Owners of small and medium private pools want the floor cleaned without a hose, a cable or a pump room. They need a cordless pool cleaning robot that they can switch on, drop in and lift out an hour or two later with the dirt still inside. Many are older, so the full machine must be easy to lift, to empty and to rinse by hand without tools. Children play near it.

The buyer makes pool equipment. It has its own toolroom, presses and assembly line, and will pay for tooling that takes cost and hand work out of each unit. It already stocks a charger and a 10.8 V supply standard, which this product shares. The machine lives in chlorinated water and strong sun, and is stored in a shed.

| Need | Target or limit |
|---|---|
| Yearly volume | 60,000 |
| Size, packed | at most 380 x 370 x 190 mm |
| Mass, dry | at most 3 kg |
| Pool | flat floor up to 80 m², 2 m deep |
| Supply | 10.8 V, 18.5 W |
| Running time | 1.5 h per charge |
| Charger | 12.6 V, 1 A, with 5.5 x 2.1 mm barrel plug |
| Dirt held | 2 litres, grains down to 0.2 mm |
| Emptying of water when lifted out | within 15 s, dirt kept in |
| Lifting load, full of water | 80 N |
| Set down nose first on the pool edge | 200 N at 45° on whatever touches first |
| Water protection | IPX8 at 2 m |
| Hazardous moving parts | out of reach of the 5.6 mm child's test finger, IEC 61032 |
| Parts and assembly cost | at most €48 |

# The design

**What the brief comes down to**

1. **Energy sets the drive.** 18.5 W for 1.5 h is 27.8 Wh. Three 18650 cells of 2.6 Ah in series would give 10.8 V x 2.6 Ah = 28.1 Wh, too little once they age. Cells of 3.4 Ah and the same size give 36.7 Wh. What they add is kept for ageing, so nothing is left over for a second working motor.

2. **Loads.** 80 N at the grip is 8.2 kg: 2.7 kg of machine and about 5.4 litres of water. The 200 N set-down load splits into 141 N upward and 141 N along the machine. At 2 m the water presses with 20 kPa.

**Moving and cleaning with one stream of water**

3. **The jet drives the cleaner.** Driven wheels or tracks would need a gear motor, another sealed shaft and a share of the 18.5 W. Instead, the pumped water leaves through one end and pushes the cleaner the other way. At 5 m³/h (1.39 kg/s) through an outlet of about 1,270 mm² the jet runs at 1.1 m/s, ideally 1.5 N. I count on 1.2 N. Against 0.045 m² of frontal area and a drag coefficient of 0.75, that gives 0.27 m/s, or 16 m/min.

4. **Two pumps reverse it.** One pump with a diverter saves a motor but needs an actuator and a moving seal in dirty water. With two pumps the controller simply changes over at a wall. An accelerometer on its board feels the knock: a stop from 0.27 m/s within 10 mm is 3.6 m/s². Without a knock, the controller changes over anyway: after 60 s straight ahead, some 16 m on, or after 10 s of backing. A hinged flap shuts the idle outlet, so nearly all the water enters through the filter.

5. **Brushed motors, direct drive.** Canned brushless motors would do without shaft seals, but each needs its own drive electronics, which works against the €48 aim. Rated torque of 35 mN·m at 3,500 rpm is 12.8 W at the shaft. Lifting 5 m³/h through 1.4 kPa takes 1.9 W, so even a 16% efficient pump is enough. A 44 mm impeller of 27 mm pitch would move 8.2 m³/h without slip. The rotor runs in the motor's own bushes. A lip seal closes each 4 mm shaft.

6. **Four free wheels spread the path.** The side wheels are 46 mm across and the guide wheels 45 mm, all on axles 23 mm up. The cleaner therefore rocks 0.5 mm, and the jet, about 134 mm up, tips it on to the leading guide wheel, which alone steers. Each fork clicks by hand through nine notches of 5°. With the front fork straight and the rear one a click over, the cleaner runs out straight and backs on a radius of 125 / tan 5° = 1.43 m. Ten seconds of that turn it by about 107°.

**Where the dirt and the air go**

7. **A flat filter in a clamshell.** A 2 litre canister 100 mm across would be 255 mm long and would take the middle, where the pumps belong. A flat 180 micron cloth round a central core has about 400 cm² open, so water crosses it at 35 mm/s. Dirt stays in the tub below. Two latches open the tub, and the filter lifts out.

8. **Mouths and drains.** Two 88 mm mouths, staggered left and right, sweep 176 mm between them. Soft flaps keep dirt in when the pump stops. Each drain has 412 mm² open under a disc of filter cloth. With a mean head of 50 mm and a discharge factor of 0.6, two pass 0.49 l/s without the cloth.

9. **One dry core, weighted.** Battery, boards and motors share a box that displaces more than 0.8 litre, much of it air. That would nearly float the cleaner, so a 10 x 50 x 56 mm steel bar (220 g) goes in with them. The slide switch moves a magnet over a reed switch, so nothing pierces the core for it.

**Hands, lifting and hard landings**

10. **The handle folds.** Upright, it stands about 230 mm above the floor; folded, 170 mm. When it lifts, it swings until the pull runs through its pivots, about 40° off the plane of the grip. Taken as a beam over 135 mm, the PC-ABS grip, 25.8 x 4.4 mm, then sees 52 N x 135 / 4 = 1,750 N·mm on 83 mm³, or 21 MPa, and 4 MPa more in its own plane. Each hollow 10 mm stub sees 3.4 MPa (40 N x 8.1 mm / 96 mm³). The stubs pull up against the hood behind its rear screws, so those two take 80 x 76 / 68 / 2 = 45 N each.

11. **The front wheel lands first.** At 45° it reaches some 6 mm beyond the nose. The fork's hollow 16 mm stem carries 141 N x 29 mm = 4,100 N·mm on 312 mm³, or 13 MPa in acetal.

12. **Guards at both ends of each pump.** Nine vanes in the duct leave gaps of 4.5 to 5.0 mm, and 5.3 mm at the side walls. Twenty-four pins guard the shroud from below with gaps under 5 mm, for when the filter is out.

**Materials and making at 60,000 a year**

- Injection moulding suits nearly every body part at this volume. It asks for draft. Most screws go in from below, out of sight.
- ASA for the tub, shell, hood, panels, ducts and outlet flaps, because of the sun. The tub needs two slides for the axle holes.
- Acetal for wheels, forks and latches, which slide or spring. PC-ABS for handle and core box.
- Clear ABS for the core lid and clear PC for the slider and its guide, so the lamps show.
- PP moulded round the polyester cloth for the filter. Glass-filled nylon for the impellers.
- TPE brushes and intake flaps are moulded; silicone valves, lid seal and port plug are pressed.
- The 1.5 mm motor plate is pierced and blanked in one stroke, which keeps motor and screw holes true to each other. Axles and water probes are cold headed; the ballast is sawn bar.

**Bought parts and wiring**

- Motors, shaft seals, battery pack with protection, charging socket, magnet, friction ring, pins, nuts and connectors.
- 47 thread-forming stainless screws of one diameter, in three lengths.
- All wires stay inside the core and none crosses a moving joint. 22 AWG feeds motors and pack, 26 AWG the signals, with slack to lay the lid beside the box.

**Putting it together and opening it again**

1. Fit wheels, forks, brushes, flaps and drains to the tub; lay in the filter.
2. Fit grilles, panels, ducts, outlet flaps, handle, hood and latch frames to the shell.
3. Fit socket, probes, board and seal in the core box; hang the motors in the lid.
4. Plug in the leads, add ballast and pack, and connect the pack last. Close, leak-test at 30 kPa, fit the impellers.
5. Screw the core into the shell from below. Lower the top on the tub, then pin the latches to their frames and close them.

The owner opens two latches to rinse the filter, and pulls a plug underneath to charge. For service, four screws free the core and ten open it.

**Check against the brief**

- Volume: to be tested on the line; every moulded piece is laid out for tooling.
- Size: met, 343 x 331 x 170 mm folded.
- Mass: 2.7 kg as drawn, against 3 kg. The sleeve, the deeper grip and any ballast they call for have to be added.
- 80 m²: to be tested. 16 m/min x 90 min x 0.176 m sweeps 253 m², about three times over, but the path is not planned, and slanting knocks at the walls, which are weaker, have to be tried.
- Supply: 10.8 V is met, 18.5 W not yet. The rated 1.7 A makes 18.4 W, but the board allows 2.5 A, or 27 W; it must hold the running current to 1.7 A.
- Running time: met with that limit. 10.8 V x 3.4 Ah = 36.7 Wh lasts 1.98 h at 18.5 W when new, and 1.5 h down to 76% of capacity. Cells of 2.6 Ah cost less, but would give 1.52 h when new and miss the target as they age.
- Charger: met; 3.4 Ah at 1 A takes about 4 h with the taper.
- Dirt: to be tested. The 180 micron cloth stops 0.2 mm grains, but its frame seats without a gasket, and the 2 litres have to be checked by filling.
- Emptying: missed by estimate. 5.4 litres take 11 s before the cloth and valves slow them. For 15 s the cloth would have to be 73% open; woven this fine, it is less than half. Hung from pivots 42 mm behind its middle, the cleaner also tips nose down and bares the rear drain. Larger drains that suit this tilt have to be worked out.
- Lifting: to be tested. The grip sees about 25 MPa against 55 at yield; the screws of hood and latch frames are unproven.
- Set-down: to be tested. The stem is at 13 MPa; its short socket in the tub is unproven.
- IPX8: to be tested. The shaft seals wear and are the likeliest leak. A wear test before release sets when they are changed: pumps run in chlorinated water with fine sand until a core leaks at 20 kPa, and the seals are changed at half that time. As wet lithium cells can catch fire, the pack also needs a watertight sleeve that gives way if a cell vents. That is missed: room for it in the core, the seal round its leads and a way out of the core for the gas have to be worked out.
- Test finger: missed once it is pushed. Gaps are 5.3 mm at most, but the vanes hang free from the duct's roof, and less than 0.5 N at the foot opens one to 5.6 mm. Their feet must be tied to each other and to the duct's side walls.
- Chlorine and sun: to be tested. Both attack acetal and PC-ABS, so forks, latches and handle need stabilised grades, aged under load.
- Cost: not costed; parts and assembly have to be priced before release. Undriven wheels, brushed motors, shared screws and tooled parts serve it.

A hard push on the folded grip is not a rated load, but people will lean or step on it, and a cracked grip can drop the machine. That is missed: the grip must be made deeper and, when folded, also rest on the shell near its free end, clear of the rear jet, for a load still to be worked out.

Still open: latch release, about 20 N by estimate, shifts to 13 or 29 N if the top sits 0.5 mm low or high. If 29 N is too stiff for older hands, the tongue must be thinned. Trim under water depends on the ballast and needs a tank test.

The model that follows has neither the sleeved pack nor the new grip, tied vanes or larger drains; all must come before release.

design.py (build123d, millimetres) builds the pieces and their assembly, and ends with product, the parts list, where each made piece names the folder of its shop programs. Its other words: bodies: what moves as one, the first standing still; joins: how the copies of a body hold; joints: a tree, each at 0 in the pose drawn; after: joints that move first; holds_by: the pair that keeps a setting, or hand, or load; stops: copies that meet at the end of a range; rolls: how it runs on the floor; cables: drawn only; order: each copy with the way it comes from, and how far; show: about six seconds of the product at work; comes_out: pulls right out; along: threaded on before the wire is fixed; limbs: a latch, tab or flap that bends as part of its piece; yearly: how many are made in a year; spec: the ratings, loads, sizes and flows of such a product; turn: leaves its place by turning; drives: what moves each axis. Part 1 of 3:

FILE: design.py
"""Cordless jet-driven pool floor cleaner: two pumps under a hood, a flat filter in a clamshell, four free wheels."""

import functools
import math
from bisect import bisect

from build123d import *


# ---- mouldings and screws
WALL = 3  # shell and tub
COVER_WALL = 2.5  # hood and end panels
RIB = 2
DRAFT = 1
RIB_DRAFT = 0.6
SEAM = 0.25
SCREW_D, SCREW_HEAD_D, SCREW_HEAD_H = 2.9, 5.5, 2.4  # ISO 7049 ST2.9
PILOT_D, CLEAR_D, BOSS_D = 2.2, 3.2, 6.6
TOWER_BORE = 7  # takes a screw's head and the driver

# ---- upper shell; outlines are one quarter of the plan, as (x, y) or (x, y, corner radius)
PLAN = [(162.5, 0), (162, 28), (160.5, 50), (156, 65), (147.5, 75.5), (120.5, 101), (94, 125), (68, 146.5), (42, 160.5), (27, 165.3), (0, 167.5)]
SPLIT_SIDE_Z = 78.5
SPLIT = [(64, SPLIT_SIDE_Z), (76, 76.3), (101, 71.2), (125, 67.1), (147, 64.2), (168, 62), (200, 60)]  # y, z of the split line
BAND_LEAN, EAVE_ROUND, EAVE_CRISP = 3, 4, 0.75
SHELL_TOP, NET_PITCH = 129, 20
SHELL_DROP = [  # control net of the crown: fall from the top, a row for each 20 of y, a column for each 20 of x
    (1, 0.5, 0.5, 0.5, 2.5, 4, 4.5, 6.5, 13, 22, 35),
    (1.5, 1, 0.5, 1, 2.5, 4.5, 5, 7, 13.5, 23.5, 38),
    (2.5, 2, 1, 1.5, 3.5, 5.5, 6, 9, 17.5, 31.5, 50),
    (4.5, 4, 3.5, 3.5, 6, 8, 11, 18.5, 32, 51.5, 76),
    (8.5, 8.5, 8.5, 9, 12, 16.5, 25, 39.5, 59.5, 85),
    (15.5, 15.5, 16, 17, 22.5, 31.5, 47.5, 69.5, 97, 129),
    (25, 25, 25, 27.5, 37, 53, 76, 106.5, 142),
    (35, 35, 36, 43, 58, 80.5, 111.5, 150),
    (47, 48, 53, 65.5, 86.5, 116, 154),
    (65, 68, 77.5, 95.5, 122, 158),
    (90, 95, 108, 132, 165),
]
RIDGE = [(0, 128), (15, 131), (23, 133), (30, 132), (40, 131), (48, 132), (56, 135), (63, 140), (90, 140)]  # plan angle, radius
RIDGE_H, RIDGE_BLEND, RIDGE_END_Y = 2.5, 4.5, 125
SCOOP = [(46, 131, 138, 0), (49, 130, 140, 1.2), (52, 129, 142.5, 4), (56, 127, 145, 5.6), (63, 123, 147.5, 6.5), (72, 117, 145, 6), (81, 110, 136.5, 4.6), (91, 102, 125.5, 2.8), (101, 94, 114, 1.1), (109, 88, 105, 0)]  # y, inner x, outer x, depth
WEDGE = [(96, 78, 1), (75.3, 110, 3), (66.8, 110.5, 4), (72, 79, 1)]
WEDGE_DEEP, WEDGE_RUN_OUT = 3.2, 82
WELL = [(71.6, 0, 0), (71.3, 36, 200), (69.3, 74.5, 1.5), (84, 76.5, 7), (99.5, 61, 26), (103.2, 30, 160), (103.7, 0, 0)]
WELL_FLOOR, WELL_WEEP, WEEP_D = 86, (75, -68), 3
WELL_BLOCK, WELL_BLOCK_X = [(61, 70), (61.5, 105.5), (74, 115.5), (90, 115.5), (90, 70)], 81  # y, z of the sloping block at a well's rear end
SHELL_VENT_X, SHELL_VENT = 129, (2.4, 4)
DECK_Z, DECK_Y = 118, 58.5
BED = [(62, DECK_Z), (95, 108), (165, 73)]  # y, z of the floor under an end panel
PAD_X = 152
PAD_ARCH = [(69, 74, 0), (52, 90.5, 40), (39, 98.6, 30), (20, 101.8, 100)]  # y, z

# ---- end panels, hood and outlet flaps
PANEL = [(0, 160.5, 150), (33.5, 155.5, 11), (53.5, 124.5, 120), (65, 96, 70), (66, DECK_Y, 0)]
REAR_PANEL = [(31.5, 106, 7), (PANEL[-1][0], 63.5, 0), PANEL[-1]]  # the rear one is a brow wall without a bonnet
PANELS = {"front": PANEL, "rear": REAR_PANEL}
PANEL_SCREWS = {"front": [(44, 102, 101), (-44, 102, 101), (0, 140, 82)], "rear": [(22, 97, 104), (-22, 97, 104)]}  # x, y, z of the seat
WAYS = {"front": -1, "rear": 1}
BROW_WALL = [(108, 109), (119, 92.3), (151, 84.3)]  # z, y of the front facet
FACET_ANGLE, FACET_REACH, FACET_LEAN = 42.6, 90.8, 14  # the corner facets
MOUTH_Z, MOUTH_BACK, MOUTH_HALF, MOUTH_FLARE, MOUTH_R = 121.3, 80, 30.5, 9, 8
HOOD_TOP, HOOD_FALL = 160.5, ((52, 2.9), (90, 7.2))  # the crown falls so far at that x, and at that y
SHOULDER_X, SHOULDER_FALL = 47, [(0, 0.028), (62, 0.05)]  # beyond that x it rolls off, more toward the brows
BROW_RIM = 3
HOOD_FOOT = [(71.8, 0), (71.4, 30), (70, 53), (67.3, 61.5), (58, 70.5), (47, 79.5), (34, 87), (18, 90), (0, 90.8)]
HOOD_SIDES = [(0, 13, 5, 0), (26, 13, 5, 0), (36, 9, 3.5, 0.3), (44, 4, 2.4, 1), (54, 1.5, 2.2, 1), (90, 1.2, 2.2, 0.9)]  # plan angle, lean, round of the eave, height of the rim
HOOD_ARCH = [(65.8, 60, 0), (65.8, 125.5, 3), (55.5, 145, 8), (46, 147.3, 20), (28, 148.3, 60)]  # x, z
HOOD_HEEL = [(54, DECK_Z - 1), (DECK_Y - 0.3, 125.8)]  # y, z
PLATEAU = [(0, 53.5), (22, 54), (40, 51.5), (57, 52.4), (72, 50), (90, 48.5)]  # plan angle, radius
PLATEAU_H, PLATEAU_BLEND = 1.4, 3
HOOD_VENTS, HOOD_VENT_D = [(52, 0), (0, 52), (-52, 0), (0, -52)], 2.4
HOOD_SCREW, HOOD_SEAT_Z = (52, 34), 142
FLAP_AXIS, FLAP_TILT, FLAP_T, FLAP_BAR_D = (84.3, 146.3), 12, 2, 2.4
FLAP_OPEN = 79
FLAP_SEAT, SEAT_FLANGE_HALF, SEAT_FLANGE_Z = 2, 34.4, (116.6, 134.3)  # behind the flap
COLLAR_SIDE = [(MOUTH_BACK - 0.2, 110), (MOUTH_BACK + 0.4, 160), (101, 160), (101, 110)]  # y, z; its back is drafted
LUG_X, LUG_W, LUG_R = 16, 6.4, 2.8

# ---- handle and its wells
HANDLE_AXIS, HANDLE_T, STUB_D, STUB_ROOT_D, STUB_BORE, STUB_END = (42, 110), 4.4, 10, 11.6, 4, 64.5
HANDLE_UP = 75
BOW = {10: [(88, 90), (86.5, 114), (83.7, 135), (78.8, 153), (68.5, 173), (0, 193)], 156: [(72, 90), (66.8, 116), (58.5, 130), (50, 144.5), (33.5, 161.4), (0, 164)]}  # y: x, z of the outer face
HANDLE_TOP_EDGE = [(18.5, 128.3, 4), (40, 134, 120), (64, 140.5, 120), (87, 148.7, 120), (109, 158.3, 120), (122, 164.5, 0), (136, 174.3, 0)]  # y, z
HANDLE_LOW_EDGE, HANDLE_END_Y = [(150.5, 156.5, 4), (70, 118, 10)], 153.6
GRIP_FACE = [(0, 127.8, 140), (36.5, 123.5, 26), (57.5, 94, 60), (63, 65, 0)]  # plan of the grip's blunt front face, which lies on the fingers when the handle is up
PIER_X, HANDLE_REST_Y, HANDLE_STOP, HANDLE_STOP_Z = 75.2, 68, (83, 49), 93
GRILLE_TOP, GRILLE_R, GRILLE_X, GRILLE_Y, GRILLE_NOTCH = 116, 115, (79.5, 99), (-64, 58), (87.6, 12)
GRILLE_SCREWS, GRILLE_SEAT_Z = [(89, -40), (89.5, -6)], 97
DIMPLE, DIMPLE_PITCH, DIMPLE_DEEP, DIMPLE_X = 3.6, 4.6, 0.7, 85.8

# ---- tub
BELLY_Z, TUB_LEAN, LIP_H = 9, 15, 3
CREASE = [(0, 70), (40, 70), (62, 68.5), (83, 59), (107, 48.5), (125, 42), (142, 38), (157, 35.5), (170, 34.5)]  # y, z of the band's lower edge
BELLY = [(0, 22, 82), (25, 26, 82), (45, 41, 72), (70, 54, 60), (90, 56, 58)]  # plan angle, run of the bilge, radius of the flat floor
NOSE_Y, BUMPER_TOP, BUMPER_FOOT, BUMPER_BEVEL = 171.5, (27.5, 61.9), (19.5, 39.5), 2.6  # half width, z
GRIP_POCKET, GRIP_Z = [(142.5, 31, 8), (175, 52, 0)], 72
BLOCK_Z, BLOCK_TOP_Z = 7.5, 48
BLOCK_FOOT = [(3, 55), (107.5, 55), (107.5, 79.5), (94, 90.5), (66, 96), (3, 90)]
BLOCK_TOP = [(-6, 53), (110, 53), (110, 100.5), (90, 115), (58, 130), (-6, 118)]
INTAKE_AT, INTAKE, INTAKE_Z = (54, 77), (88, 13), 30  # the mouth is 88 wide
BRUSH_Y, BRUSH_T, BRISTLE_T, BRISTLE_GAP, BRISTLES = 64.5, 2.4, 0.7, 1.3, 28  # a 1 mm seam bends a whole comb aside with 0.3 N
DRAIN_AT, DRAIN_Z, DRAIN_T, DRAIN_D, DRAIN_HUB_D, DRAIN_SPOKES = (-42, 82), 14.5, 2.5, 27, 9, 6  # two drains of 400 mm2 empty the tub in about 10 s
VALVE_D, VALVE_T, VALVE_STEM_D, DRAIN_MESH_D = 31, 0.8, 3, 33
MOAT_WEEPS = [((0, 157), 35.3), ((135.5, 0), 13.5)]  # place, z; at the lowest points outside the filter's seat
SEAT, SEAT_Z = [(131, 0, 0), (131, 73, 25), (64, 130.5, 70), (24, 148, 30), (0, 148, 0)], 66  # the wall under the filter, which holds 2 litres

# ---- wheels
SIDE_WHEEL_D, SIDE_WHEEL_W, SIDE_WHEEL_X, TREAD_RIBS = 46, 14, 152.5, 12
AXLE_D, AXLE_TAIL_D, AXLE_SEAT_X, AXLE_END_X = 6, 5, 142.45, 127
GUIDE_WHEEL_D, GUIDE_WHEEL_W, GUIDE_WHEEL_Y, GUIDE_PIN_D = 45, 19, 125, 4
GUIDE_PIN_BORE, AXLE_BORE = GUIDE_PIN_D - 0.08, AXLE_TAIL_D - 0.06  # press fits
HUB_Z = SIDE_WHEEL_D / 2  # of all four wheels: the cleaner rocks 0.5 mm on its side wheels, and the jet tips it on to the leading guide wheel, which alone steers
FORK_HALF, FORK_T, FORK_STEER, BRIDGE_T = 16, 3.2, 20, 3.2
ARCH_HALF, ARCH_Z, PEG_D, PEG_R = (22.5, 26.5), 52, 4.5, 14.5
STEM_D, STEM_WALL, STEM_Z, SPIGOT_Z = 16, 2.5, 60.3, 63
# A fork is set by hand and clicks into notches. With the front one straight and the rear one a click over, it runs straight ahead and backs off on an arc of 1.4 m radius
CLICK_STEP, CLICK_R, CLICK_DEEP, CLICK_BEND = 5, 24, 0.7, 3.6
LEAF_R, LEAF_T, LEAF_H, LEAF_ARC = 22.4, 1.9, 5, 46

# ---- latches
LATCH_AXIS, LATCH_HALF, LATCH_FACE_X, LATCH_T, LATCH_FOOT_Z = (161, 91), 38.3, 165.2, 2.5, 66
LATCH_OPEN, LATCH_PIN, LATCH_PIN_BORE, LATCH_PIN_Y = 70, (2, 20), 1.98, 29.5
LATCH_TOP = [(LATCH_HALF, 93.8, 1.5), (20, 98.8, 70)]  # y, z
LEDGE_X, LEDGE_Z, HOOK_X, HOOK_W, HOOK_PLAY = (155, 160.2), 70.9, 156, 17, 0.4  # the hooks bear nearly under the hinge
CATCH, BARB_TOP, BARB_SLOPE, BARB_TIP_X = (147.4, 68.6), 71.2, 60, 143.8  # x, z of the catch's edge; the barb lies past centre behind it, so the tub's weight shuts the latch
TONGUE_W, TONGUE_Z, TONGUE_T = 24, 68.3, (1.7, 1.3)  # it lets go at 20 N on the latch's foot, and at 13 to 29 N with the top 0.5 low or high
TONGUE_BEND, LATCH_LEAN = 7, 1.5
LATCH_RIBS = [(91.5, 47), (87, 54), (82.5, 61)]  # z, length
CHEEK = [(164.2, 38.6, 0), (163, 53, 30), (157.3, 66, 0), (155, 64.8, 0), (160.2, 52.3, 28), (161.4, 38.6, 0)]  # plan of the frame beside a latch
FRAME_BACK_X, FRAME_SCREW, FRAME_SEAT_Z = 149, (143.5, 20), 104

# ---- pumps and sealed core
PUMP_Y, SHROUD_D, SHROUD_Z = 33, 45.4, 104
DUCT_TOP, DUCT_SCREW = 149, (37, 52)
VANES, VANE_PITCH, VANE, VANE_Y = 9, 6.3, (0.9, 6), 71  # gaps of 5.3 at most stop the 5.6 mm child's finger of IEC 61032
GUARD_PINS, GUARD_T, GUARD_Z = 24, 1.4, 97.5  # and so do these, round the shroud's inlet
CORE_HALF, CORE_R, CORE_WALL, CORE_Z, JOINT_Z, LID_TOP = (46.5, 56.5), 13, 3, 13, 76, 94
CORE_EAR, CORE_EAR_Z = (62, 18), 80
MAST, MAST_TOP = (20, 13), 151.5
FLANGE_T, FLANGE_W, CORD_D, CORD_OUT, GROOVE = 4, 9.8, 2.5, 0.4, (3.2, 2)
LID_SCREWS = [(52.5, 0), (-52.5, 0), *[(x * 52.5, y * 36) for x in (1, -1) for y in (1, -1)], *[(x * 22, y * 62.5) for x in (1, -1) for y in (1, -1)]]
MOTOR_D, MOTOR_L, MOTOR_Z, MOTOR_BOSS, MOTOR_SCREW_X = 35.8, 50, 84.5, (13, 4.5), 12.5  # face of a size 540 can motor
MOTOR_TAB_X = 11.8
LEAD_D, SIGNAL_D = 1.5, 1.1  # 22 and 26 AWG, which JST XH contacts take
WAVE_WASHER = (3.2, 7, 0.5)  # DIN 137 M3
PLAIN_WASHER = (3.2, 7, 0.5)  # ISO 7089 M3
SHAFT_D, SHAFT_SEAT_D, SHAFT_FLAT, SHAFT_END_Z = 4, 3.17, 1.1, 120
LIP_SEAL, LIP_SEAL_Z, LIP_SEAL_PRESS = (10, 4), 93, 0.2  # its bore is 10 H8, and the seal brings the press allowance, as in ISO 6194
PLATE_HALF, PLATE_R, PLATE_T, PLATE_SCREW, PLATE_WINDOW = (41, 51), 9, 1.5, (17, 46), (6.5, 7.5)  # the switch's plug passes the window either way round
IMPELLER_D, IMPELLER_Z, HUB_D, HUB_H = 44, 103, 10, 11
BLADES, BLADE_ARC, BLADE_PITCH, BLADE_T = 3, 96, 27, 1.7
STOW_Z, STOW_TOP = 25.8, 66  # the pack and the ballast stand on ribs, between corner guides
PACK, PACK_AT = (19.5, 68, 56), (31, 12)  # three 18650 cells side by side
BALLAST, BALLAST_AT = (10, 50, 56), (-36, 0)  # without it the air in the core would all but float the cleaner
PAD = (12, 44, 4)
BOARD_HALF, BOARD_AT, BOARD_Z, BOARD_T, BOARD_HOLE = (22, 47), (-5, 0), 22, 1.6, (17.5, 42.5)
HEADERS = {  # JST XH: ways, place in the core, turn
    "pack": (3, (11, 6), 90), "charge": (2, (11, -6), 90), "rear pump": (2, (-3, 7), 0), "front pump": (2, (-3, -7), 180), "probes": (2, (-22.5, -10), 90), "switch": (4, (-22.5, 6), 90),
}
XH_PITCH = 2.5
MAST_BOARD, MAST_BOARD_Z, WIRE_PAD_Y = (14.4, 73), 76, 2
JACK_AT, JACK_NECK_D, JACK_MOUTH, JACK_WASHER = (31, -39), 12, 6.3, (15, 1, 0.8)  # 5.5 x 2.1 barrel socket; washer: diameter, free, squeezed
JACK_NUT_H, PLUG_D = 4.3, 7.1  # the silicone plug is 13% over the socket's mouth
PROBE_AT, PROBE_D, PROBE_L, TERMINAL_L = (-35, 38), 3, 14, 6

# ---- slide switch
SLOT, SWITCH_TRAVEL, KNOB_D, BEZEL_D = (17.4, 28.2), 11, 14, 16.6
SLIDER, SLIDER_Z, MAGNET, MAGNET_Y = (22, 40, 2.2), 154.5, (5, 3), -3  # with the knob at the rear the magnet is over the reed switch: on
MAGNET_SEAT, RING_GROOVE = 1.1, 1.05  # the reed switch gets 4.3 mT when on and 1.1 when off; the ring is squeezed 17%
GUIDE_SCREW_X, GUIDE_SEAT_Z, GUIDE_FLOOR_Z, FRICTION_RING = 19, 148.5, 154, (13, 2)
WINDOW_Y, PRISM_PITCH, PRISMS = 13.9, 1.8, (9, 6)  # a lamp window on each side of the knob

# ---- filter and intake flaps
FILTER_T, FILTER_RIM, FILTER_PLAY, MESH_Z, MESH_T = 3, 5.5, 1.2, SEAT_Z + 1.5, 0.3
KEEPER_T, KEEPER_IN = 1.2, 1.45  # edge of the shell's wall on the filter's rim, right over the tub's seat
FILTER_SPOKES = [((49.5, 28), (127, 34)), ((46.5, 56.5), (97, 97)), ((15, 59.5), (30, 141))]  # a quarter of its ribs
FILTER_RING = [(90, 0), (90, 31), (74, 78), (23, 102), (0, 102)]
CHECK_AXIS, CHECK_T, CHECK_PIN_D, CHECK_OPEN = (68, 31.1), 2, 3.5, 65  # the intake flaps' hinge (y, z)
CHECK_PIN_ROOT = 5  # each pin runs so far into the flap, past its rounded corner
CHECK_HEEL = [(1, 0.9), (-1.5, 0.9), (-5.4, -1.4), (-4.6, -2.8)]  # limits the lift

ABOVE, BELOW = (Align.CENTER, Align.CENTER, Align.MIN), (Align.CENTER, Align.CENTER, Align.MAX)


# ---------------------------------------------------------------- sketches and drafted solids
def tan(degrees):
    return math.tan(math.radians(degrees))


def ease(t):
    t = min(max(t, 0), 1)
    return t * t * (3 - 2 * t)


def along(rows, t, column=1):
    """The value at t on a smooth curve through the rows, level at both ends."""
    t = min(max(t, rows[0][0]), rows[-1][0])
    k = min(bisect([row[0] for row in rows], t), len(rows) - 1) - 1
    rates = [(b[column] - a[column]) / (b[0] - a[0]) for a, b in zip(rows, rows[1:])]
    slopes = [0, *(2 * p * q / (p + q) if p * q > 0 else 0 for p, q in zip(rates, rates[1:])), 0]
    step = rows[k + 1][0] - rows[k][0]
    f = (t - rows[k][0]) / step
    return rows[k][column] + (rows[k + 1][column] - rows[k][column]) * ease(f) + step * f * (1 - f) * ((1 - f) * slopes[k] - f * slopes[k + 1])


def both_sides(half):
    """Corners on the +x side, and their mirror images."""
    return [p for p in half if p[0]] + [(-p[0], *p[1:]) for p in half[::-1] if p[0] or len(p) < 3 or p[2]]


def both_ends(half):
    """Corners on the +y side, and their mirror images."""
    return [(p[0], -p[1], *p[2:]) for p in half[::-1] if p[1]] + [p for p in half if p[1]]


def all_round(quarter):
    return both_sides(both_ends(quarter))


def corners(x, y):
    return [(x, y), (-x, y), (-x, -y), (x, -y)]


def outline(points, grow=0, radius=0):
    """A face in XY through corners (x, y) or (x, y, radius), moved outward by grow."""
    ring = [Vector(p[0], p[1]) for p in points]
    turn = math.copysign(1, sum(a.cross(b).Z for a, b in zip(ring, ring[1:] + ring[:1])))
    ends, edges = [], []
    for k, corner in enumerate(ring):
        a, b = (corner - ring[k - 1]).normalized(), (ring[(k + 1) % len(ring)] - corner).normalized()
        corner = corner + Vector(a.Y + b.Y, -a.X - b.X) * (turn * grow / (1 + a.dot(b)))
        r = points[k][2] if len(points[k]) > 2 else radius
        r = r and max(r + grow * math.copysign(1, a.cross(b).Z * turn), 0.8)
        back = r * tan(a.get_angle(b) / 2)
        ends.append((corner - a * back, a, corner + b * back))
    for k, (start, way, end) in enumerate(ends):
        edges.append(Edge.make_line(ends[k - 1][2], start))
        if (end - start).length > 1e-6:
            edges.append(Edge.make_tangent_arc(start, way, end))
    face = Face(Wire(edges))
    return face if turn > 0 else -face


def oblong(half, radius, at=(0, 0)):
    return [(at[0] + x, at[1] + y, radius) for x, y in corners(*half)]


def prism(points, z_wide, z_narrow, draft=DRAFT, grow=0, radius=0):
    """The outline at z_wide, drawn in by the draft toward z_narrow."""
    face = Pos(Z=z_wide) * outline(points, grow, radius)
    if not draft:
        return Solid.extrude(face, (0, 0, z_narrow - z_wide))
    narrow = Pos(Z=z_narrow) * outline(points, grow - abs(z_narrow - z_wide) * tan(draft), radius)
    return Solid.make_loft([face.outer_wire(), narrow.outer_wire()], ruled=True)


def across_x(points, x0, x1, grow=0):
    """A side profile (y, z), from x0 to x1."""
    return Solid.extrude(Plane.YZ.offset(x0) * outline(points, grow), (x1 - x0, 0, 0))


def across_y(points, y0, y1, grow=0):
    """A front profile (x, z), from y0 to y1."""
    return Solid.extrude(Plane.XZ.offset(-y0) * outline(points, grow), (0, y1 - y0, 0))


def post(at, d, z_tip, z_root, draft=RIB_DRAFT):
    """A boss or core pin, d across at its tip."""
    length = abs(z_root - z_tip)
    place = Plane((at[0], at[1], z_tip), z_dir=(0, 0, z_root - z_tip))
    return Solid.make_cone(d / 2, d / 2 + length * tan(draft), length, place) if draft else Solid.make_cylinder(d / 2, length, place)


def hole(at, d, z0, z1):
    return post(at, d, z0, z1, 0)


def rod(d, start, end):
    way = Vector(end) - Vector(start)
    return Solid.make_cylinder(d / 2, way.length, Plane(start, z_dir=way))


def block(xs, ys, zs):
    return Solid.make_box(*(abs(b - a) for a, b in (xs, ys, zs)), Plane((min(xs), min(ys), min(zs))))


def turned(profile):
    """A profile (r, z) or (r, z, radius) turned about Z."""
    return Solid.revolve(Plane.XZ * outline(profile), 360, Axis.Z)


def cut(*tools):
    add(list(tools), mode=Mode.SUBTRACT)


def keep(*tools):
    add(list(tools), mode=Mode.INTERSECT)


def doubled(shape, *planes):
    """A shape and its mirror images, which meet it face to face."""
    for plane in planes:
        shape = shape.fuse(shape.mirror(plane), glue=True)
    return shape


def half_turn(shape):
    return shape.rotate(Axis.Z, 180)


# ---------------------------------------------------------------- sculpted bodies
def under(height, depth):
    """The surface that lies so deep below another, square to it."""
    return lambda x, y: height(x, y) - depth * math.hypot(1, (height(x + 2, y) - height(x - 2, y)) / 4, (height(x, y + 2) - height(x, y - 2)) / 4)


def stations(plan, count):
    """Even steps along a quarter of the plan: direction from the middle, radius, plan angle, and how obliquely the radius meets the edge."""
    line = Edge.make_spline([Vector(p) for p in plan], tangents=[Vector(0, 1), Vector(-1, 0)])
    for k in range(count + 1):
        foot, way = line @ (k / count), line % (k / count)
        out = foot.normalized()
        yield out, foot.length, math.degrees(math.atan2(foot.Y, foot.X)), 1 / out.cross(way).Z


def meridian(out, radius, z_foot, z_low, lean, eave, height, breaks, steps, hub, rim=None, crisp=0):
    """One section of a dome: leaning wall, an eave that is round or crisp, a raised rim, and the crown in stretches that end at the breaks."""
    at = lambda r, z: Vector(out.X * r, out.Y * r, z)
    wall = lambda z: radius - (z - z_foot) * lean
    z, lift = z_foot, rim or 0
    for _ in range(12):
        z = height(out.X * wall(z), out.Y * wall(z)) + lift
    first = wall(z) - eave
    crown = lambda r: at(r, height(out.X * r, out.Y * r) + lift * ease(1 - (first - r) / BROW_RIM))
    radii = [first, *breaks] if rim is None else [first, first - BROW_RIM, *breaks]
    top = [Edge.make_spline([crown(a + (b - a) * k / steps) for k in range(steps + 1)], parameters=list(range(steps + 1))) for a, b in zip(radii, radii[1:])]
    drop = eave * (1 - crisp)
    foot, knee, corner = at(wall(z_low), z_low), at(wall(z - drop), z - drop), crown(wall(z) - eave * crisp)
    rest = [crown(breaks[-1]), at(*hub), at(hub[0], z_low), foot]
    return Wire([Edge.make_line(foot, knee), Edge.make_bezier(knee, corner, crown(first)), *top, *(Edge.make_line(a, b) for a, b in zip(rest, rest[1:]))])


def split_z(y):
    return along([(0, SPLIT_SIDE_Z), *SPLIT], abs(y))


def below_split(lift):
    """All that lies under the split line between shell and tub."""
    ys = range(SPLIT[0][0], 185, 8)
    curve = Edge.make_spline([Vector(-220, y, split_z(y) + lift) for y in ys], tangents=[Vector(0, 1, -0.1), Vector(0, 1, -0.05)])
    far = [curve @ 1, Vector(-220, 260, (curve @ 1).Z), Vector(-220, 260, -40), Vector(-220, 0, -40)]
    side = [curve, *(Edge.make_line(a, b) for a, b in zip(far, far[1:]))]
    side = side[:-1] + [e.mirror(Plane.XZ) for e in side[:-1]] + [Edge.make_line(far[2], Vector(-220, -260, -40)), Edge.make_line(curve @ 0, Vector(-220, -ys[0], SPLIT_SIDE_Z + lift))]
    return Solid.extrude(Face(Wire(side)), (440, 0, 0))


def crown_z(x, y):
    """The shell's crown before ridges and scoops."""
    def weights(t):
        k, f = divmod(abs(t) / NET_PITCH, 1)
        return zip((abs(int(k) + i) for i in (-1, 0, 1, 2)), ((1 - f) ** 3 / 6, (3 * f**3 - 6 * f * f + 4) / 6, (1 + 3 * f * (1 + f - f * f)) / 6, f**3 / 6))

    rows = [(SHELL_DROP[min(j, len(SHELL_DROP) - 1)], v) for j, v in weights(y)]
    return SHELL_TOP - sum(row[min(i, len(row) - 1)] * u * v for row, v in rows for i, u in weights(x))


def terrace(rows, blend, x, y, soft=0):
    """1 inside an outline of plan angles and radii and 0 outside it: rounded at the top and creased at the foot, or as a long soft slope."""
    inside = along(rows, math.degrees(math.atan2(abs(y), abs(x)))) + blend / 2 - math.hypot(x, y)
    return ease(inside / soft) if soft else 1 - (1 - min(max(inside / blend, 0), 1)) ** 2


def shell_z(x, y, soft=0):
    """The crown with its raised shoulder, which fades toward the end panels."""
    return crown_z(x, y) + RIDGE_H * terrace(RIDGE, RIDGE_BLEND, x, y, soft) * ease((RIDGE_END_Y - abs(y)) / 35) * ease((abs(x) - PANEL[-1][0]) / 22)


def shell_room_z(x, y):
    """The inside follows the shoulder, and dips under the scoops and wedges."""
    def outside(x, y):
        inner, outer, depth = (along(SCOOP, abs(y) + 1.5 * ease((60 - abs(y)) / 8), k) for k in (1, 2, 3))
        scoop = depth * ease(min(abs(x) - inner + 3, outer + 4 - abs(x)) / 13)
        return shell_z(x, y, soft=10) - scoop - WEDGE_DEEP * 0.6 * ease(1.4 - math.hypot(abs(x) - 74, abs(y) - 103) / 13)

    return under(outside, WALL)(x, y)


@functools.cache
def shell_body(inset):
    """A quarter of the shell's outer body, or of the room in it."""
    sections = []
    for out, radius, angle, slant in stations(PLAN, 48):
        ridge = along(RIDGE, angle)
        height, breaks, steps = (shell_room_z, [62], 26) if inset else (shell_z, [ridge + RIDGE_BLEND / 2, ridge - RIDGE_BLEND / 2, 62], 12)
        sections.append(meridian(out, radius - inset * slant, split_z(out.Y * radius), 55 - inset, tan(BAND_LEAN), EAVE_ROUND - inset * 0.4, height, breaks, steps, (3 - inset / 2, 124 - inset), crisp=0 if inset else EAVE_CRISP))
    return Solid.make_loft(sections)


def hood_crown_z(x, y):
    (x0, fall_x), (y0, fall_y) = HOOD_FALL
    return HOOD_TOP - fall_x * (x / x0) ** 2 - fall_y * (y / y0) ** 2 - along(SHOULDER_FALL, abs(y)) * max(abs(x) - SHOULDER_X, 0) ** 2


def hood_z(x, y, soft=0):
    """The crown falls by a step in front of the plateau, and comes back toward the brow."""
    return hood_crown_z(x, y) - PLATEAU_H * (1 - terrace(PLATEAU, PLATEAU_BLEND, x, y, soft)) * ease(-y / 24) * ease((88 + y) / 45)


def hood_body(inset):
    """The right half of the hood's outer body, or of the room in it."""
    height = under(functools.partial(hood_z, soft=14), inset + 0.1) if inset else hood_z
    quarter, sections = list(stations(HOOD_FOOT, 24 if inset else 32)), []
    for out, radius, angle, slant in [(Vector(out.X, -out.Y), *rest) for out, *rest in quarter[:0:-1]] + quarter:
        lean, eave, rim = (along(HOOD_SIDES, angle, k) for k in (1, 2, 3))
        step = along(PLATEAU, angle)
        breaks = [7] if inset else [step + PLATEAU_BLEND / 2, step - PLATEAU_BLEND / 2, 7]
        sections.append(meridian(out, radius - inset * slant, DECK_Z, DECK_Z - inset, tan(lean) * slant, eave - inset * 0.4, height, breaks, 14 if inset else 7, (3 - inset / 2, height(0, 0)), None if inset else rim))
    return Solid.make_loft(sections)


@functools.cache
def tub_body(inset):
    """A quarter of the tub's outer body with its locating lip, or of the room in it."""
    sections = []
    for out, radius, angle, slant in stations(PLAN, 36):
        at = lambda r, z: Vector(out.X * r, out.Y * r, z)
        rim_z, lean, crease_r = split_z(out.Y * radius), tan(TUB_LEAN) * slant, radius
        for _ in range(6):
            crease_z = along(CREASE, out.Y * crease_r)
            crease_r = radius - (rim_z - crease_z) * lean
        bilge_r, floor_r = crease_r - along(BELLY, angle), along(BELLY, angle, 2)
        lip_r, floor_z = radius - (WALL + 0.35) * slant, BELLY_Z + inset
        if inset:
            rise = math.atan2(crease_z - BELLY_Z, crease_r - bilge_r)
            lift = inset * math.tan((math.radians(90 - TUB_LEAN) - rise) / 2) + inset * tan(TUB_LEAN)
            crease_r, crease_z = crease_r + lift * lean - inset * slant * math.hypot(1, tan(TUB_LEAN)), crease_z + lift
            bilge_r -= inset * math.tan(rise / 2) * slant
            crease_r = min(crease_r, lip_r - 2.2 * slant)
            wall = [at(crease_r, crease_z), at(lip_r - 1.7 * slant, max(rim_z - 5, crease_z + 2)), at(lip_r - 1.3 * slant, 95), at(2, 95)]
        else:
            wall = [at(crease_r, crease_z), at(radius, rim_z), at(lip_r, split_z(out.Y * lip_r)), at(lip_r - 0.2, split_z(out.Y * lip_r) + LIP_H), at(3, 70)]
        line = [*wall, at(2 if inset else 3, floor_z), at(floor_r, floor_z)]
        sections.append(Wire([*(Edge.make_line(a, b) for a, b in zip(line, line[1:])), Edge.make_bezier(line[-1], at(bilge_r, floor_z), wall[0])]))
    return Solid.make_loft(sections)


# ---------------------------------------------------------------- upper shell
def panel_plan(end, grow):
    """The outline of an end panel, and of its bed in the shell."""
    return prism(both_sides(PANELS[end]), 160, 60, RIB_DRAFT, grow + 0.5)


def tower(at, z_foot, z_seat, grow):
    """The bore of a hollow tower that a screw goes up into; grown, its outside."""
    return post(at, TOWER_BORE + 2 * grow, z_seat - RIB + grow, z_foot, DRAFT)


def shell_pockets(end, wall):
    """The deck with the panel's bed, and the handle's well. Grown by the wall, what they take from the room inside."""
    with BuildPart() as deck:
        add(prism(both_sides([*PANELS[end], (80, DECK_Y, 0), (80, -10, 0)]), 160, 60, RIB_DRAFT, wall + 0.5))
        keep(across_x([(-20, DECK_Z), *BED, (175, BED[-1][1]), (175, 150), (-20, 150)], -100, 100, wall))
        cut(prism(oblong((MOUTH_HALF + 6, 20), 4, (0, MOUTH_BACK - 20)), 100, DECK_Z - wall, DRAFT, -wall))  # floor of the duct
        cup = min(wall, RIB)
        add([post((x, y), BOSS_D + 1 + 2 * cup, z - cup, z + 14, DRAFT) for x, y, z in PANEL_SCREWS[end] if x >= 0])
    with BuildPart() as well:
        add(prism(well_plan(), 135, WELL_FLOOR - wall, RIB_DRAFT, wall + 0.2))
        if end == "rear":
            step, x = min(wall, RIB), WELL_BLOCK_X - 0.5
            cut(across_x(WELL_BLOCK, 60, 110, -step) & prism([(x, 45), (120, 45), (120, 105), (50, 105), (50, HANDLE_REST_Y), (x, HANDLE_REST_Y)], 70, 130, RIB_DRAFT, -step))
            cut(prism(oblong((15, 10), 0, (WELL_BLOCK_X - 15, HANDLE_REST_Y + 9.5)), 70, 124, RIB_DRAFT, 0.5 - step) - handle_side(0.1 + step))  # the folded handle lies on this step
    return [deck.part, well.part]


def well_plan():
    side = WELL[1:-1]
    return side + [(x, -y, r) for x, y, r in side[::-1]]


def pad_arch(grow, reach=180):
    """The arched notch in the shell's side, which the latch frame fills."""
    return across_x(both_sides([(PAD_ARCH[0][0], 60, 0), *PAD_ARCH]), PAD_X, reach, grow)


def scoop():
    """The scoop at a corner of the shell: steep on its outer side, running out toward the nose."""
    sections = []
    for y in range(SCOOP[0][0], SCOOP[-1][0] + 1, 3):
        inner, outer, depth = (along(SCOOP, y, k) for k in (1, 2, 3))
        across = [(k / 7, (inner + outer) / 2 + (outer - inner) * k / 14) for k in range(-8, 9)]
        floor = [Vector(x, y, crown_z(x, y) + 0.3 - depth * (1 - abs(u) ** (2.8 if u > 0 else 2))) for u, x in across]
        rest = [floor[-1], Vector(floor[-1].X + 1, y, 140), Vector(floor[0].X + 3, y, 140), floor[0]]
        sections.append(Wire([Edge.make_spline(floor, parameters=list(range(len(floor)))), *(Edge.make_line(a, b) for a, b in zip(rest, rest[1:]))]))
    return Solid.make_loft(sections)


def wedge():
    """The wedge scoop beside an end panel: a flat floor and a sloping cheek, deepest at the tip and running out toward the well."""
    (x0, y0, _), (x1, y1, _) = WEDGE[:2]
    sections = []
    for y in range(76, 120, 9):
        depth, edge = WEDGE_DEEP * (y - WEDGE_RUN_OUT) / (y1 - WEDGE_RUN_OUT), x0 + (x1 - x0) * (y - y0) / (y1 - y0) + 2.5
        crease = edge - 5.5 - (y1 - y) * 0.25
        floor = [(x, y, shell_z(x, y) - fall) for x, fall in ((62, depth), (crease, depth), (edge, depth * 0.55 - 0.1))]
        sections.append(Wire.make_polygon([*floor, (edge, y, 140), (62, y, 140)]))
    return prism(WEDGE, 135, 90, 3, 1.6) & Solid.make_loft(sections)


def keeper():
    """The wall by which the top stands on the filter's rim; it parts the pumps' suction from the latches' gaps"""
    edge = SEAT_Z + FILTER_T
    return prism(all_round(SEAT), 130, edge, RIB_DRAFT, KEEPER_T - KEEPER_IN + (130 - edge) * tan(RIB_DRAFT)) - prism(all_round(SEAT), edge - 1, 131, RIB_DRAFT, -KEEPER_IN)


def shell_quarter(end):
    with BuildPart() as room:
        add(shell_body(WALL))
        cut(*shell_pockets(end, WALL))
        cut(keeper())
        cut(post((0, PUMP_Y), SHROUD_D + 2 * RIB, SHROUD_Z, DECK_Z), post(DUCT_SCREW, BOSS_D, DECK_Z - 9, DECK_Z))
        cut(post(CORE_EAR, BOSS_D + 0.6, CORE_EAR_Z, DECK_Z), post(FRAME_SCREW, BOSS_D, FRAME_SEAT_Z, 125))
    with BuildPart() as quarter:
        add(shell_body(0))
        cut(*shell_pockets(end, 0), scoop(), wedge(), below_split(SEAM) - prism(all_round(SEAT), 40, 90, 0, 3.5), pad_arch(0))
        cut(room.part)
        add(tower(HOOD_SCREW, DECK_Z - 1, HOOD_SEAT_Z, RIB))
        cut(tower(HOOD_SCREW, DECK_Z - WALL - 1, HOOD_SEAT_Z, 0))
        cut(post(FRAME_SCREW, PILOT_D, crown_z(*FRAME_SCREW) - WALL - 1, FRAME_SEAT_Z - 1))
        cut(prism(oblong((SHELL_VENT[0] / 2, SHELL_VENT[1] / 2), 0, (SHELL_VENT_X, 0)), 130, 118, DRAFT))
    return quarter.part


@functools.cache
def make_upper_shell():
    y, z = HANDLE_AXIS
    with BuildPart() as shell:
        add(shell_quarter("rear").fuse(shell_quarter("front").mirror(Plane.XZ), glue=True))
        # bearing for the handle's stub: a slot in a pier of the well's inner wall
        add(prism(oblong((4.6, STUB_D / 2 + 2.7), 1.5, (STUB_END + 1.7, y)), DECK_Z - 1, z - STUB_D / 2 - 2.4))
        pier = oblong((3.6, STUB_D / 2 + 3.4), 1.5, (PIER_X - 3.6, y))
        add(prism(pier, WELL_FLOOR - 1, z + 3, RIB_DRAFT))
        cut(prism(oblong((5, STUB_D / 2 + 0.8), 1, (PIER_X - 7.6, y)), WELL_FLOOR - WALL - 1, z - STUB_D / 2 - 2.4, RIB_DRAFT))
        r = STUB_D / 2 + 0.15
        cut(across_x([(y - r - 0.2, DECK_Z + 2, 0), (y - r, z - r, r - 0.05), (y + r, z - r, r - 0.05), (y + r + 0.2, DECK_Z + 2, 0)], 60, PIER_X + 1) & prism(oblong((8, 8), 0, (STUB_END + 7.5, y)), DECK_Z + 2, 100))
        # the raised handle's toe stops on this rib
        add(prism(oblong((1.5, 9), 0, HANDLE_STOP), WELL_FLOOR - 1, HANDLE_STOP_Z, RIB_DRAFT) - handle_side(0.05).rotate(Axis((0, y, z), (1, 0, 0)), HANDLE_UP))
        for at in GRILLE_SCREWS:
            add(tower(at, WELL_FLOOR - 1, GRILLE_SEAT_Z, RIB))
            cut(tower(at, WELL_FLOOR - WALL - 1, GRILLE_SEAT_Z, 0), hole(at, CLEAR_D, 90, 100))
        cut(hole(WELL_WEEP, WEEP_D, WELL_FLOOR - WALL - 1, WELL_FLOOR + 1))
        add(doubled(shell.part, Plane.YZ), mode=Mode.REPLACE)
        with Locations((0, PUMP_Y), (0, -PUMP_Y)), PolarLocations(SHROUD_D / 2 + RIB / 2, GUARD_PINS, 180 / GUARD_PINS):
            add(prism(oblong((RIB / 2 - 0.15, GUARD_T / 2), 0), SHROUD_Z + 0.5, GUARD_Z, RIB_DRAFT))
        cut(*[post((0, y), SHROUD_D, SHROUD_Z, DECK_Z + 1, 0.5) for y in (PUMP_Y, -PUMP_Y)], mast(0.4) & block((-20, 20), (-20, 20), (110, 125)))
        cut(*[hole(at, CLEAR_D, HOOD_SEAT_Z - 4, HOOD_SEAT_Z + 1) for at in corners(*HOOD_SCREW)])
        cut(*[hole((x * way, y * way), CLEAR_D, z - 3, z + 1) for end, way in WAYS.items() for x, y, z in PANEL_SCREWS[end]])
        cut(*[post(at, PILOT_D, DECK_Z - 9, DECK_Z + 1) for at in corners(*DUCT_SCREW)])
        cut(*[post(at, PILOT_D, CORE_EAR_Z + 10, CORE_EAR_Z - 1) for at in corners(*CORE_EAR)], *[post(at, 3.6, CORE_EAR_Z + 10, DECK_Z + 1) for at in corners(*CORE_EAR)])
    return shell.part


# ---------------------------------------------------------------- hood, end panels, outlet flaps
def hood_opening(grow):
    """What is open under one brow."""
    (y0, z0), (y1, z1) = HOOD_HEEL
    return across_y(both_sides(HOOD_ARCH), DECK_Y - 2, 120, grow).fuse(across_x([(y0, z0), (y1, z1), (120, z1), (120, z0)], -90, 90, grow))

@functools.cache
def make_hood():
    y, z = HANDLE_AXIS
    tongue = prism(oblong((2.6, 1.5), 0, (STUB_END + 2.9, y)), 150, z + STUB_D / 2 + 0.2, RIB_DRAFT, 0.3)
    roof_z = SLIDER_Z + SLIDER[2] + 0.1
    with BuildPart() as room:
        add(hood_body(COVER_WALL))
        cut(tongue, *[post((HOOD_SCREW[0], HOOD_SCREW[1] * way), BOSS_D, HOOD_SEAT_Z, HOOD_TOP) for way in (1, -1)])
        cut(prism(oblong((SLIDER[0] / 2 + 3, SLIDER[1] / 2 + 8), 3), HOOD_TOP, roof_z, 5), post((GUIDE_SCREW_X, 0), BOSS_D, GUIDE_SEAT_Z, HOOD_TOP))
        cut(*[prism(oblong((1, 2.2), 0, (LUG_X, FLAP_AXIS[0] * way)), HOOD_TOP, FLAP_AXIS[1] + 2.3, RIB_DRAFT, 0.1) for way in (1, -1)])  # these shut the flaps' saddles
    with BuildPart() as hood:
        add(hood_body(0))
        cut(hood_opening(0), half_turn(hood_opening(0)), room.part)
        add(tongue & block((0, 80), (0, 80), (100, DECK_Z + 1)))
        add(doubled(hood.part, Plane.YZ), mode=Mode.REPLACE)
        slot = oblong((SLOT[0] / 2, SLOT[1] / 2), SLOT[0] / 2 - 0.2)
        cut(prism(slot, HOOD_TOP, 150, DRAFT, 0.1), prism(slot, HOOD_TOP + 1, HOOD_TOP - 1.6, 60, 4.3))
        cut(*[post(at, HOOD_VENT_D, 150, HOOD_TOP + 1, 0.5) for at in HOOD_VENTS])
        cut(*[post(at, PILOT_D, HOOD_SEAT_Z + 9.5, HOOD_SEAT_Z - 1) for at in corners(*HOOD_SCREW)])
        cut(*[post((x, 0), PILOT_D, GUIDE_SEAT_Z + 8.5, GUIDE_SEAT_Z - 1) for x in (GUIDE_SCREW_X, -GUIDE_SCREW_X)])
    return hood.part


def mouth_plan():
    return both_sides([(MOUTH_HALF, MOUTH_Z, MOUTH_R), (MOUTH_HALF + 35 * tan(MOUTH_FLARE), MOUTH_Z + 35, 0)])


def panel_body(inset):
    """Bonnet and brow wall of an end panel, or the room under them."""
    height = under(crown_z, inset)
    sections = []
    for y in range(54, 167, 8):
        top = [Vector(x, y, height(x, y)) for x in range(-72, 73, 9)]
        rest = [top[-1], Vector(72, y, 10), Vector(-72, y, 10), top[0]]
        sections.append(Wire([Edge.make_spline(top, parameters=list(range(len(top)))), *(Edge.make_line(a, b) for a, b in zip(rest, rest[1:]))]))
    cos, sin = math.cos(math.radians(FACET_ANGLE)), math.sin(math.radians(FACET_ANGLE))
    levels = []
    for z, y in BROW_WALL:
        reach, y = FACET_REACH - (z - BROW_WALL[1][0]) * tan(FACET_LEAN) - 0.9 * inset, y - 0.88 * inset
        plan = both_sides([((reach - y * sin) / cos, y, 7 - inset), ((reach - 50 * sin) / cos, 50, 0)])
        levels.append((Pos(Z=z - 0.58 * inset + 3 * (inset > 0 and z > 150)) * outline(plan)).outer_wire())
    return Solid.make_loft(sections).fuse(Solid.make_loft(levels, ruled=True))


def collar(grow):
    """The outside of the collar that leads from the duct to the outlet."""
    return across_y(mouth_plan(), MOUTH_BACK - 1, 100, RIB + grow) & across_x(COLLAR_SIDE, -50, 50, grow)


def flap_place():
    return Location((0, *FLAP_AXIS), (FLAP_TILT, 0, 0))


def flap_seat():
    """The U that the shut flap lies against, and the flange behind it that closes the duct's mouth"""
    y, z = FLAP_AXIS
    face = lambda at: y - FLAP_T / 2 / math.cos(math.radians(FLAP_TILT)) - 0.02 + (z - at) * tan(FLAP_TILT)
    back, bar = MOUTH_BACK - 1, y - FLAP_BAR_D / 2 - 0.2
    with BuildPart() as seat:
        add(across_y(mouth_plan(), 70, 100, 0.5))
        keep(across_x([(back, MOUTH_Z - 1), (face(MOUTH_Z - 1), MOUTH_Z - 1), (face(z - 2), z - 2), (bar, z - 1), (bar - 0.1, z + 1), (back, z + 1)], -50, 50))
        add(prism(oblong((SEAT_FLANGE_HALF, 2), 0, (0, MOUTH_BACK)), SEAT_FLANGE_Z[1], SEAT_FLANGE_Z[0], RIB_DRAFT))
        keep(across_x(COLLAR_SIDE, -50, 50))
        cut(across_y(mouth_plan(), 70, 100, -FLAP_SEAT))
    return seat.part


def end_panel(end):
    (z0, y0), (z1, y1) = BROW_WALL[1:]
    with BuildPart() as room:
        add(panel_body(COVER_WALL))
        cut(collar(0))
        cut(*[post((x, y), BOSS_D, z, z + 16) for x, y, z in PANEL_SCREWS[end]])
    with BuildPart() as panel:
        add(panel_body(0))
        keep(panel_plan(end, -SEAM))
        keep(across_y(both_sides(HOOD_ARCH), 50, 170, -SEAM))
        cut(room.part, across_y(mouth_plan(), 70, 100))
        lean = Plane((0, y0, z0), x_dir=(1, 0, 0), z_dir=(0, z0 - z1, y1 - y0))
        flare = [(lean.offset(back) * Pos(Y=-z0) * outline(mouth_plan(), grow)).outer_wire() for back, grow in ((2, -0.4), (-1, 2.2))]
        cut(Solid.make_loft(flare, ruled=True))
        add(flap_seat())
        cut(*[post((x, y), PILOT_D, z + 8.3, z - 1) for x, y, z in PANEL_SCREWS[end]])
    return panel.part


def make_end_panel():
    return end_panel("front")


def make_rear_panel():
    return end_panel("rear")


@functools.cache
def make_outlet_flap():
    """Hangs along -z from its hinge, the face toward +y."""
    drop = FLAP_AXIS[1] - MOUTH_Z - 0.3
    half = MOUTH_HALF - 0.6 + drop * tan(MOUTH_FLARE)
    plan = both_sides([(MOUTH_HALF - 0.6, -drop, MOUTH_R - 0.5), (half, 0, 0)])
    field = both_sides([(MOUTH_HALF - 1.8, 1.2 - drop, MOUTH_R - 1), (MOUTH_HALF + 1.4, -LUG_R - 1, 3)])
    face_on = Plane((0, 0, 0), x_dir=(-1, 0, 0), z_dir=(0, 1, 0))
    with BuildPart() as flap:
        add(face_on * prism(plan, -FLAP_T / 2, FLAP_T / 2, 3))
        add(face_on * prism(field, FLAP_T / 2 - 0.2, FLAP_T / 2 + 1.4, 62))
        cut(face_on * prism(field, -FLAP_T / 2 - 0.2, -FLAP_T / 2 + 1.3, 62, -1.4))
        for x in (LUG_X, -LUG_X):
            cut(block((x - LUG_W / 2 - 0.4, x + LUG_W / 2 + 0.4), (-3, 3), (-LUG_R - 0.5, 3)))
        add(rod(FLAP_BAR_D, (-half - 0.05, 0, 0), (half + 0.05, 0, 0)))  # the bar is also the top edge, which turns close to the duct's lip
    return flap.part


# ---------------------------------------------------------------- handle and honeycomb grilles
def bow(inset):
    """The solid under the handle's outer face, or under its inner face; it narrows toward the rear."""
    sections = []
    for y, rows in BOW.items():
        *leg, crown = [Vector(x, y, z) for x, z in rows]
        flip = lambda p: Vector(-p.X, p.Y, p.Z)
        if inset:
            ways = [(leg[min(k + 1, len(leg) - 1)] - leg[max(k - 1, 0)]).normalized() for k in range(len(leg))]
            leg = [p + Vector(-w.Z, 0, w.X) * inset for p, w in zip(leg, ways)]
            leg[0] -= Vector(0, 0, 2)
            corner = leg[-1] - ways[-1] * 1.4
            leg[-1], shoulder, crown = corner - ways[-1] * 6, corner + (crown - corner + Vector(0, 0, crown.Z - corner.Z - 2 * inset)).normalized() * 7, crown - Vector(0, 0, inset)
            side = [Edge.make_spline(leg, parameters=list(range(len(leg)))), Edge.make_bezier(leg[-1], corner, shoulder)]
        else:
            side, shoulder = [Edge.make_spline(leg, parameters=list(range(len(leg))))], leg[-1]
        sections.append(Wire([Edge.make_line(flip(leg[0]), leg[0]), *side, Edge.make_three_point_arc(shoulder, crown, flip(shoulder)), *(e.mirror(Plane.YZ) for e in side[::-1])]))
    return Solid.make_loft(sections, ruled=True)


def handle_side(grow):
    """The handle's outline from the side."""
    y, z = HANDLE_AXIS
    r = STUB_ROOT_D / 2 + 0.2
    foot = [(y + r, z + r + 0.4, 3.5), (y + r, z - r, r - 0.1), (HANDLE_TOP_EDGE[0][0] + 0.8, z - r + 0.4, 3)]
    grip = [(HANDLE_END_Y, HANDLE_TOP_EDGE[-1][1], 0), (HANDLE_END_Y, HANDLE_LOW_EDGE[0][1] + 4, 2)]
    return across_x(foot + HANDLE_TOP_EDGE + grip + HANDLE_LOW_EDGE, -120, 120, grow)


def grip_opening(grow):
    """The room for the hand, in front of the grip's face."""
    return prism(both_sides(GRIP_FACE), 140, 175, 0, grow)


def stub_bore(side):
    return Plane(((STUB_END + 2.5) * side, *HANDLE_AXIS), z_dir=(side, 0, 0)) * post((0, 0), STUB_BORE, 0, 50)


@functools.cache
def make_handle():
    (y, z), r = HANDLE_AXIS, STUB_ROOT_D / 2
    with BuildPart() as handle:
        add(bow(0))
        keep(handle_side(0))
        cut(bow(HANDLE_T))
        cut(grip_opening(0))
        for side in (1, -1):  # hollow stubs, each blended into a pad on its leg
            add(rod(STUB_D, ((STUB_END + 0.3) * side, y, z), (81 * side, y, z)))
            add(Plane(((PIER_X + 0.3) * side, y, z), z_dir=(side, 0, 0)) * turned([(0, 0), (STUB_D / 2 - 0.1, 0), (r - 0.1, 1.1), (0, 1.1)]))
            add(across_x([(y - r, z - r, r - 0.05), (y + r, z - r, r - 0.05), (y + r, z + r), (y - r, z + r, r - 0.05)], (PIER_X + 1.3) * side, 80.5 * side))
            cut(stub_bore(side))
    return handle.part


def grille_body(inset):
    """A honeycomb grille's outer body, or the room in it."""
    (x0, x1), (y0, y1) = GRILLE_X, GRILLE_Y
    notch_x, notch_y = GRILLE_NOTCH
    plan = [(x0, y0, 2), (x1 - 9, y0, 6), (x1 - 2, -48, 30), (x1, 0, 300), (x1 - 1.5, 44, 20), (x1 - 4, y1, 1.5), (notch_x, y1, 1.5), (notch_x, notch_y, 1.5), (x0, notch_y, 2)]
    r = GRILLE_R - inset
    with BuildPart() as drum:
        with BuildSketch(Plane.XZ):
            with BuildLine():
                Polyline((x0 - 2, 0), (x0 - 2, r - 3.6), (x0 + 4 + inset / 4, r), (x1 + 3, r), (x1 + 3, 0), close=True)
            make_face()
        revolve(axis=Axis.X)
    return prism(plan, WELL_FLOOR - inset, GRILLE_TOP + 1, RIB_DRAFT, -inset) & (Location((0, 0, GRILLE_TOP - GRILLE_R), (180, 0, 0)) * drum.part)


@functools.cache
def make_right_grille():
    axis_z = GRILLE_TOP - GRILLE_R
    spots = [(DIMPLE_X + i * DIMPLE_PITCH * math.cos(math.radians(30)), (j + i % 2 / 2) * DIMPLE_PITCH) for i in range(3) for j in range(-12, 11)]
    spots = [(x, y) for x, y in spots if (x > 89 or y < 8) and (x < 93 or -50 < y < 44)]
    with BuildPart() as room:
        add(grille_body(RIB))
        cut(*[post(at, BOSS_D, GRILLE_SEAT_Z, GRILLE_TOP) for at in GRILLE_SCREWS])
    with BuildPart() as dimples:
        with BuildSketch(Plane.XY.offset(WELL_FLOOR)):
            with Locations(*spots):
                RegularPolygon(DIMPLE / 2, 6, major_radius=False)
        extrude(amount=40)
        cut(rod(2 * (GRILLE_R - DIMPLE_DEEP), (70, 0, axis_z), (110, 0, axis_z)).rotate(Axis((0, 0, axis_z), (1, 0, 0)), 90))
    with BuildPart() as grille:
        add(grille_body(0))
        cut(room.part, dimples.part)
        cut(*[post((x, y), PILOT_D, axis_z + math.sqrt(GRILLE_R**2 - y * y) - 3.2, GRILLE_SEAT_Z - 1) for x, y in GRILLE_SCREWS])
    return grille.part


def make_left_grille():
    with BuildPart() as grille:
        add(make_right_grille().mirror(Plane.YZ))
    return grille.part


def mast(grow):
    """The lid's mast, which holds the switch board under the slider."""
    return prism(oblong((MAST[0] / 2, MAST[1] / 2), 4), LID_TOP - 6, MAST_TOP + min(grow, 0), RIB_DRAFT, grow)


# ---------------------------------------------------------------- latches
def on_side(shape):
    """Stands a shape that is drawn in (y, z) and drafted along x on the right side."""
    return Plane.YZ * shape


def barb_x(z):
    """The barb's face, which passes through the catch's edge."""
    return CATCH[0] - (z - CATCH[1]) / tan(BARB_SLOPE)


def tongue_profile():
    back = LATCH_FACE_X - LATCH_T
    root = [(back + 0.5, TONGUE_Z - TONGUE_T[0]), (back + 0.5, BARB_TOP), (back - LATCH_LEAN, BARB_TOP), (back - LATCH_LEAN - 0.1, TONGUE_Z, 0.8)]
    barb = [(barb_x(TONGUE_Z), TONGUE_Z), (barb_x(BARB_TOP), BARB_TOP), (BARB_TIP_X + 1.2, BARB_TOP), (BARB_TIP_X, BARB_TOP - 1), (BARB_TIP_X, TONGUE_Z - TONGUE_T[1] + 0.05)]
    return root + barb


@functools.cache
def make_latch():
    x, z = LATCH_AXIS
    back, hook_z = LATCH_FACE_X - LATCH_T, LEDGE_Z - HOOK_PLAY
    face = both_sides([(LATCH_HALF, LATCH_FOOT_Z, 7), *LATCH_TOP])
    with BuildPart() as latch:
        add(on_side(prism(face, back - 2, LATCH_FACE_X + 1, DRAFT)))
        keep(across_y([(back, 60), (back, 80, 60), (back - LATCH_LEAN, 100), (LATCH_FACE_X - LATCH_LEAN, 100), (LATCH_FACE_X, 80, 60), (LATCH_FACE_X, 60)], -50, 50))
        for rib_z, length in LATCH_RIBS:
            root = LATCH_FACE_X - (rib_z - 80) * LATCH_LEAN / 20
            add(on_side(prism(oblong((length / 2, 1.5), 1.4, (0, rib_z)), root - 0.4, root + 0.7, 25)))
        # knuckles, two hooks that bear the tub, and between them a spring tongue that clicks behind its catch
        hook = [(back + 0.5, hook_z + 0.05), (HOOK_X + 1.5, hook_z), (HOOK_X, hook_z - 0.9), (HOOK_X, hook_z - 2.3), (back + 0.5, hook_z - 2.45)]
        for side in (1, -1):
            add(across_y([(x + 2, z + 2.3), (x - 2.3, z + 2.2, 2.1), (x - 2.3, z - 2.2, 2.1), (x + 2, z - 2.3)], (LATCH_PIN_Y + 2) * side, (LATCH_HALF - 0.3) * side))
            cut(rod(LATCH_PIN[0] + 0.2, (x, (LATCH_PIN_Y - 1) * side, z), (x, 50 * side, z)))
            add(across_y(hook, -40, 40) & on_side(prism(oblong((HOOK_W / 2, 5), 0, (((TONGUE_W + HOOK_W) / 2 + 2) * side, hook_z)), back + 0.5, HOOK_X - 1, RIB_DRAFT)))
        add(across_y(tongue_profile(), -20, 20) & on_side(prism(oblong((TONGUE_W / 2, 5), 0, (0, TONGUE_Z)), back + 0.5, BARB_TIP_X - 1, RIB_DRAFT)))
    return latch.part


@functools.cache
def make_latch_frame():
    x, z = LATCH_AXIS
    foot, gap, back_x = SPLIT_SIDE_Z + SEAM, CHEEK[0][1], FRAME_BACK_X
    stop_z = lambda at: z + (x - at) / tan(LATCH_OPEN)
    with BuildPart() as frame:
        add(prism(CHEEK, foot, FRAME_SEAT_Z, RIB_DRAFT))
        add(prism(oblong((7.3, 1.8), 0, (back_x + 6.6, gap + 1.82)), foot, z + 3.2, RIB_DRAFT))  # wall that holds the pin
        keep(pad_arch(-SEAM).fuse(block((140, PAD_X + 1), (0, 60), (70, 110))))
        add(prism(oblong((1.3, gap + 3), 0, (back_x, 0)), foot, FRAME_SEAT_Z - 1, RIB_DRAFT, 0.1) & block((0, 200), (0, 60), (0, 200)))  # back wall
        add(prism(oblong((3, 1), 0, (back_x + 3.5, 3)), foot, 100, RIB_DRAFT) & across_y([(145, 70), (145, stop_z(145)), (x, z), (x, 70)], 0, 10))  # the open latch rests on this rib
        add(tower(FRAME_SCREW, foot, FRAME_SEAT_Z, RIB))
        cut(tower(FRAME_SCREW, foot - 1, FRAME_SEAT_Z, 0), hole(FRAME_SCREW, CLEAR_D, FRAME_SEAT_Z - 4, FRAME_SEAT_Z + 1))
        cut(rod(LATCH_PIN_BORE, (x, gap - 1, z), (x, 60, z)))
        mirror(about=Plane.XZ)
    return frame.part


# ---------------------------------------------------------------- tub
def core_plan():
    return oblong(CORE_HALF, CORE_R)
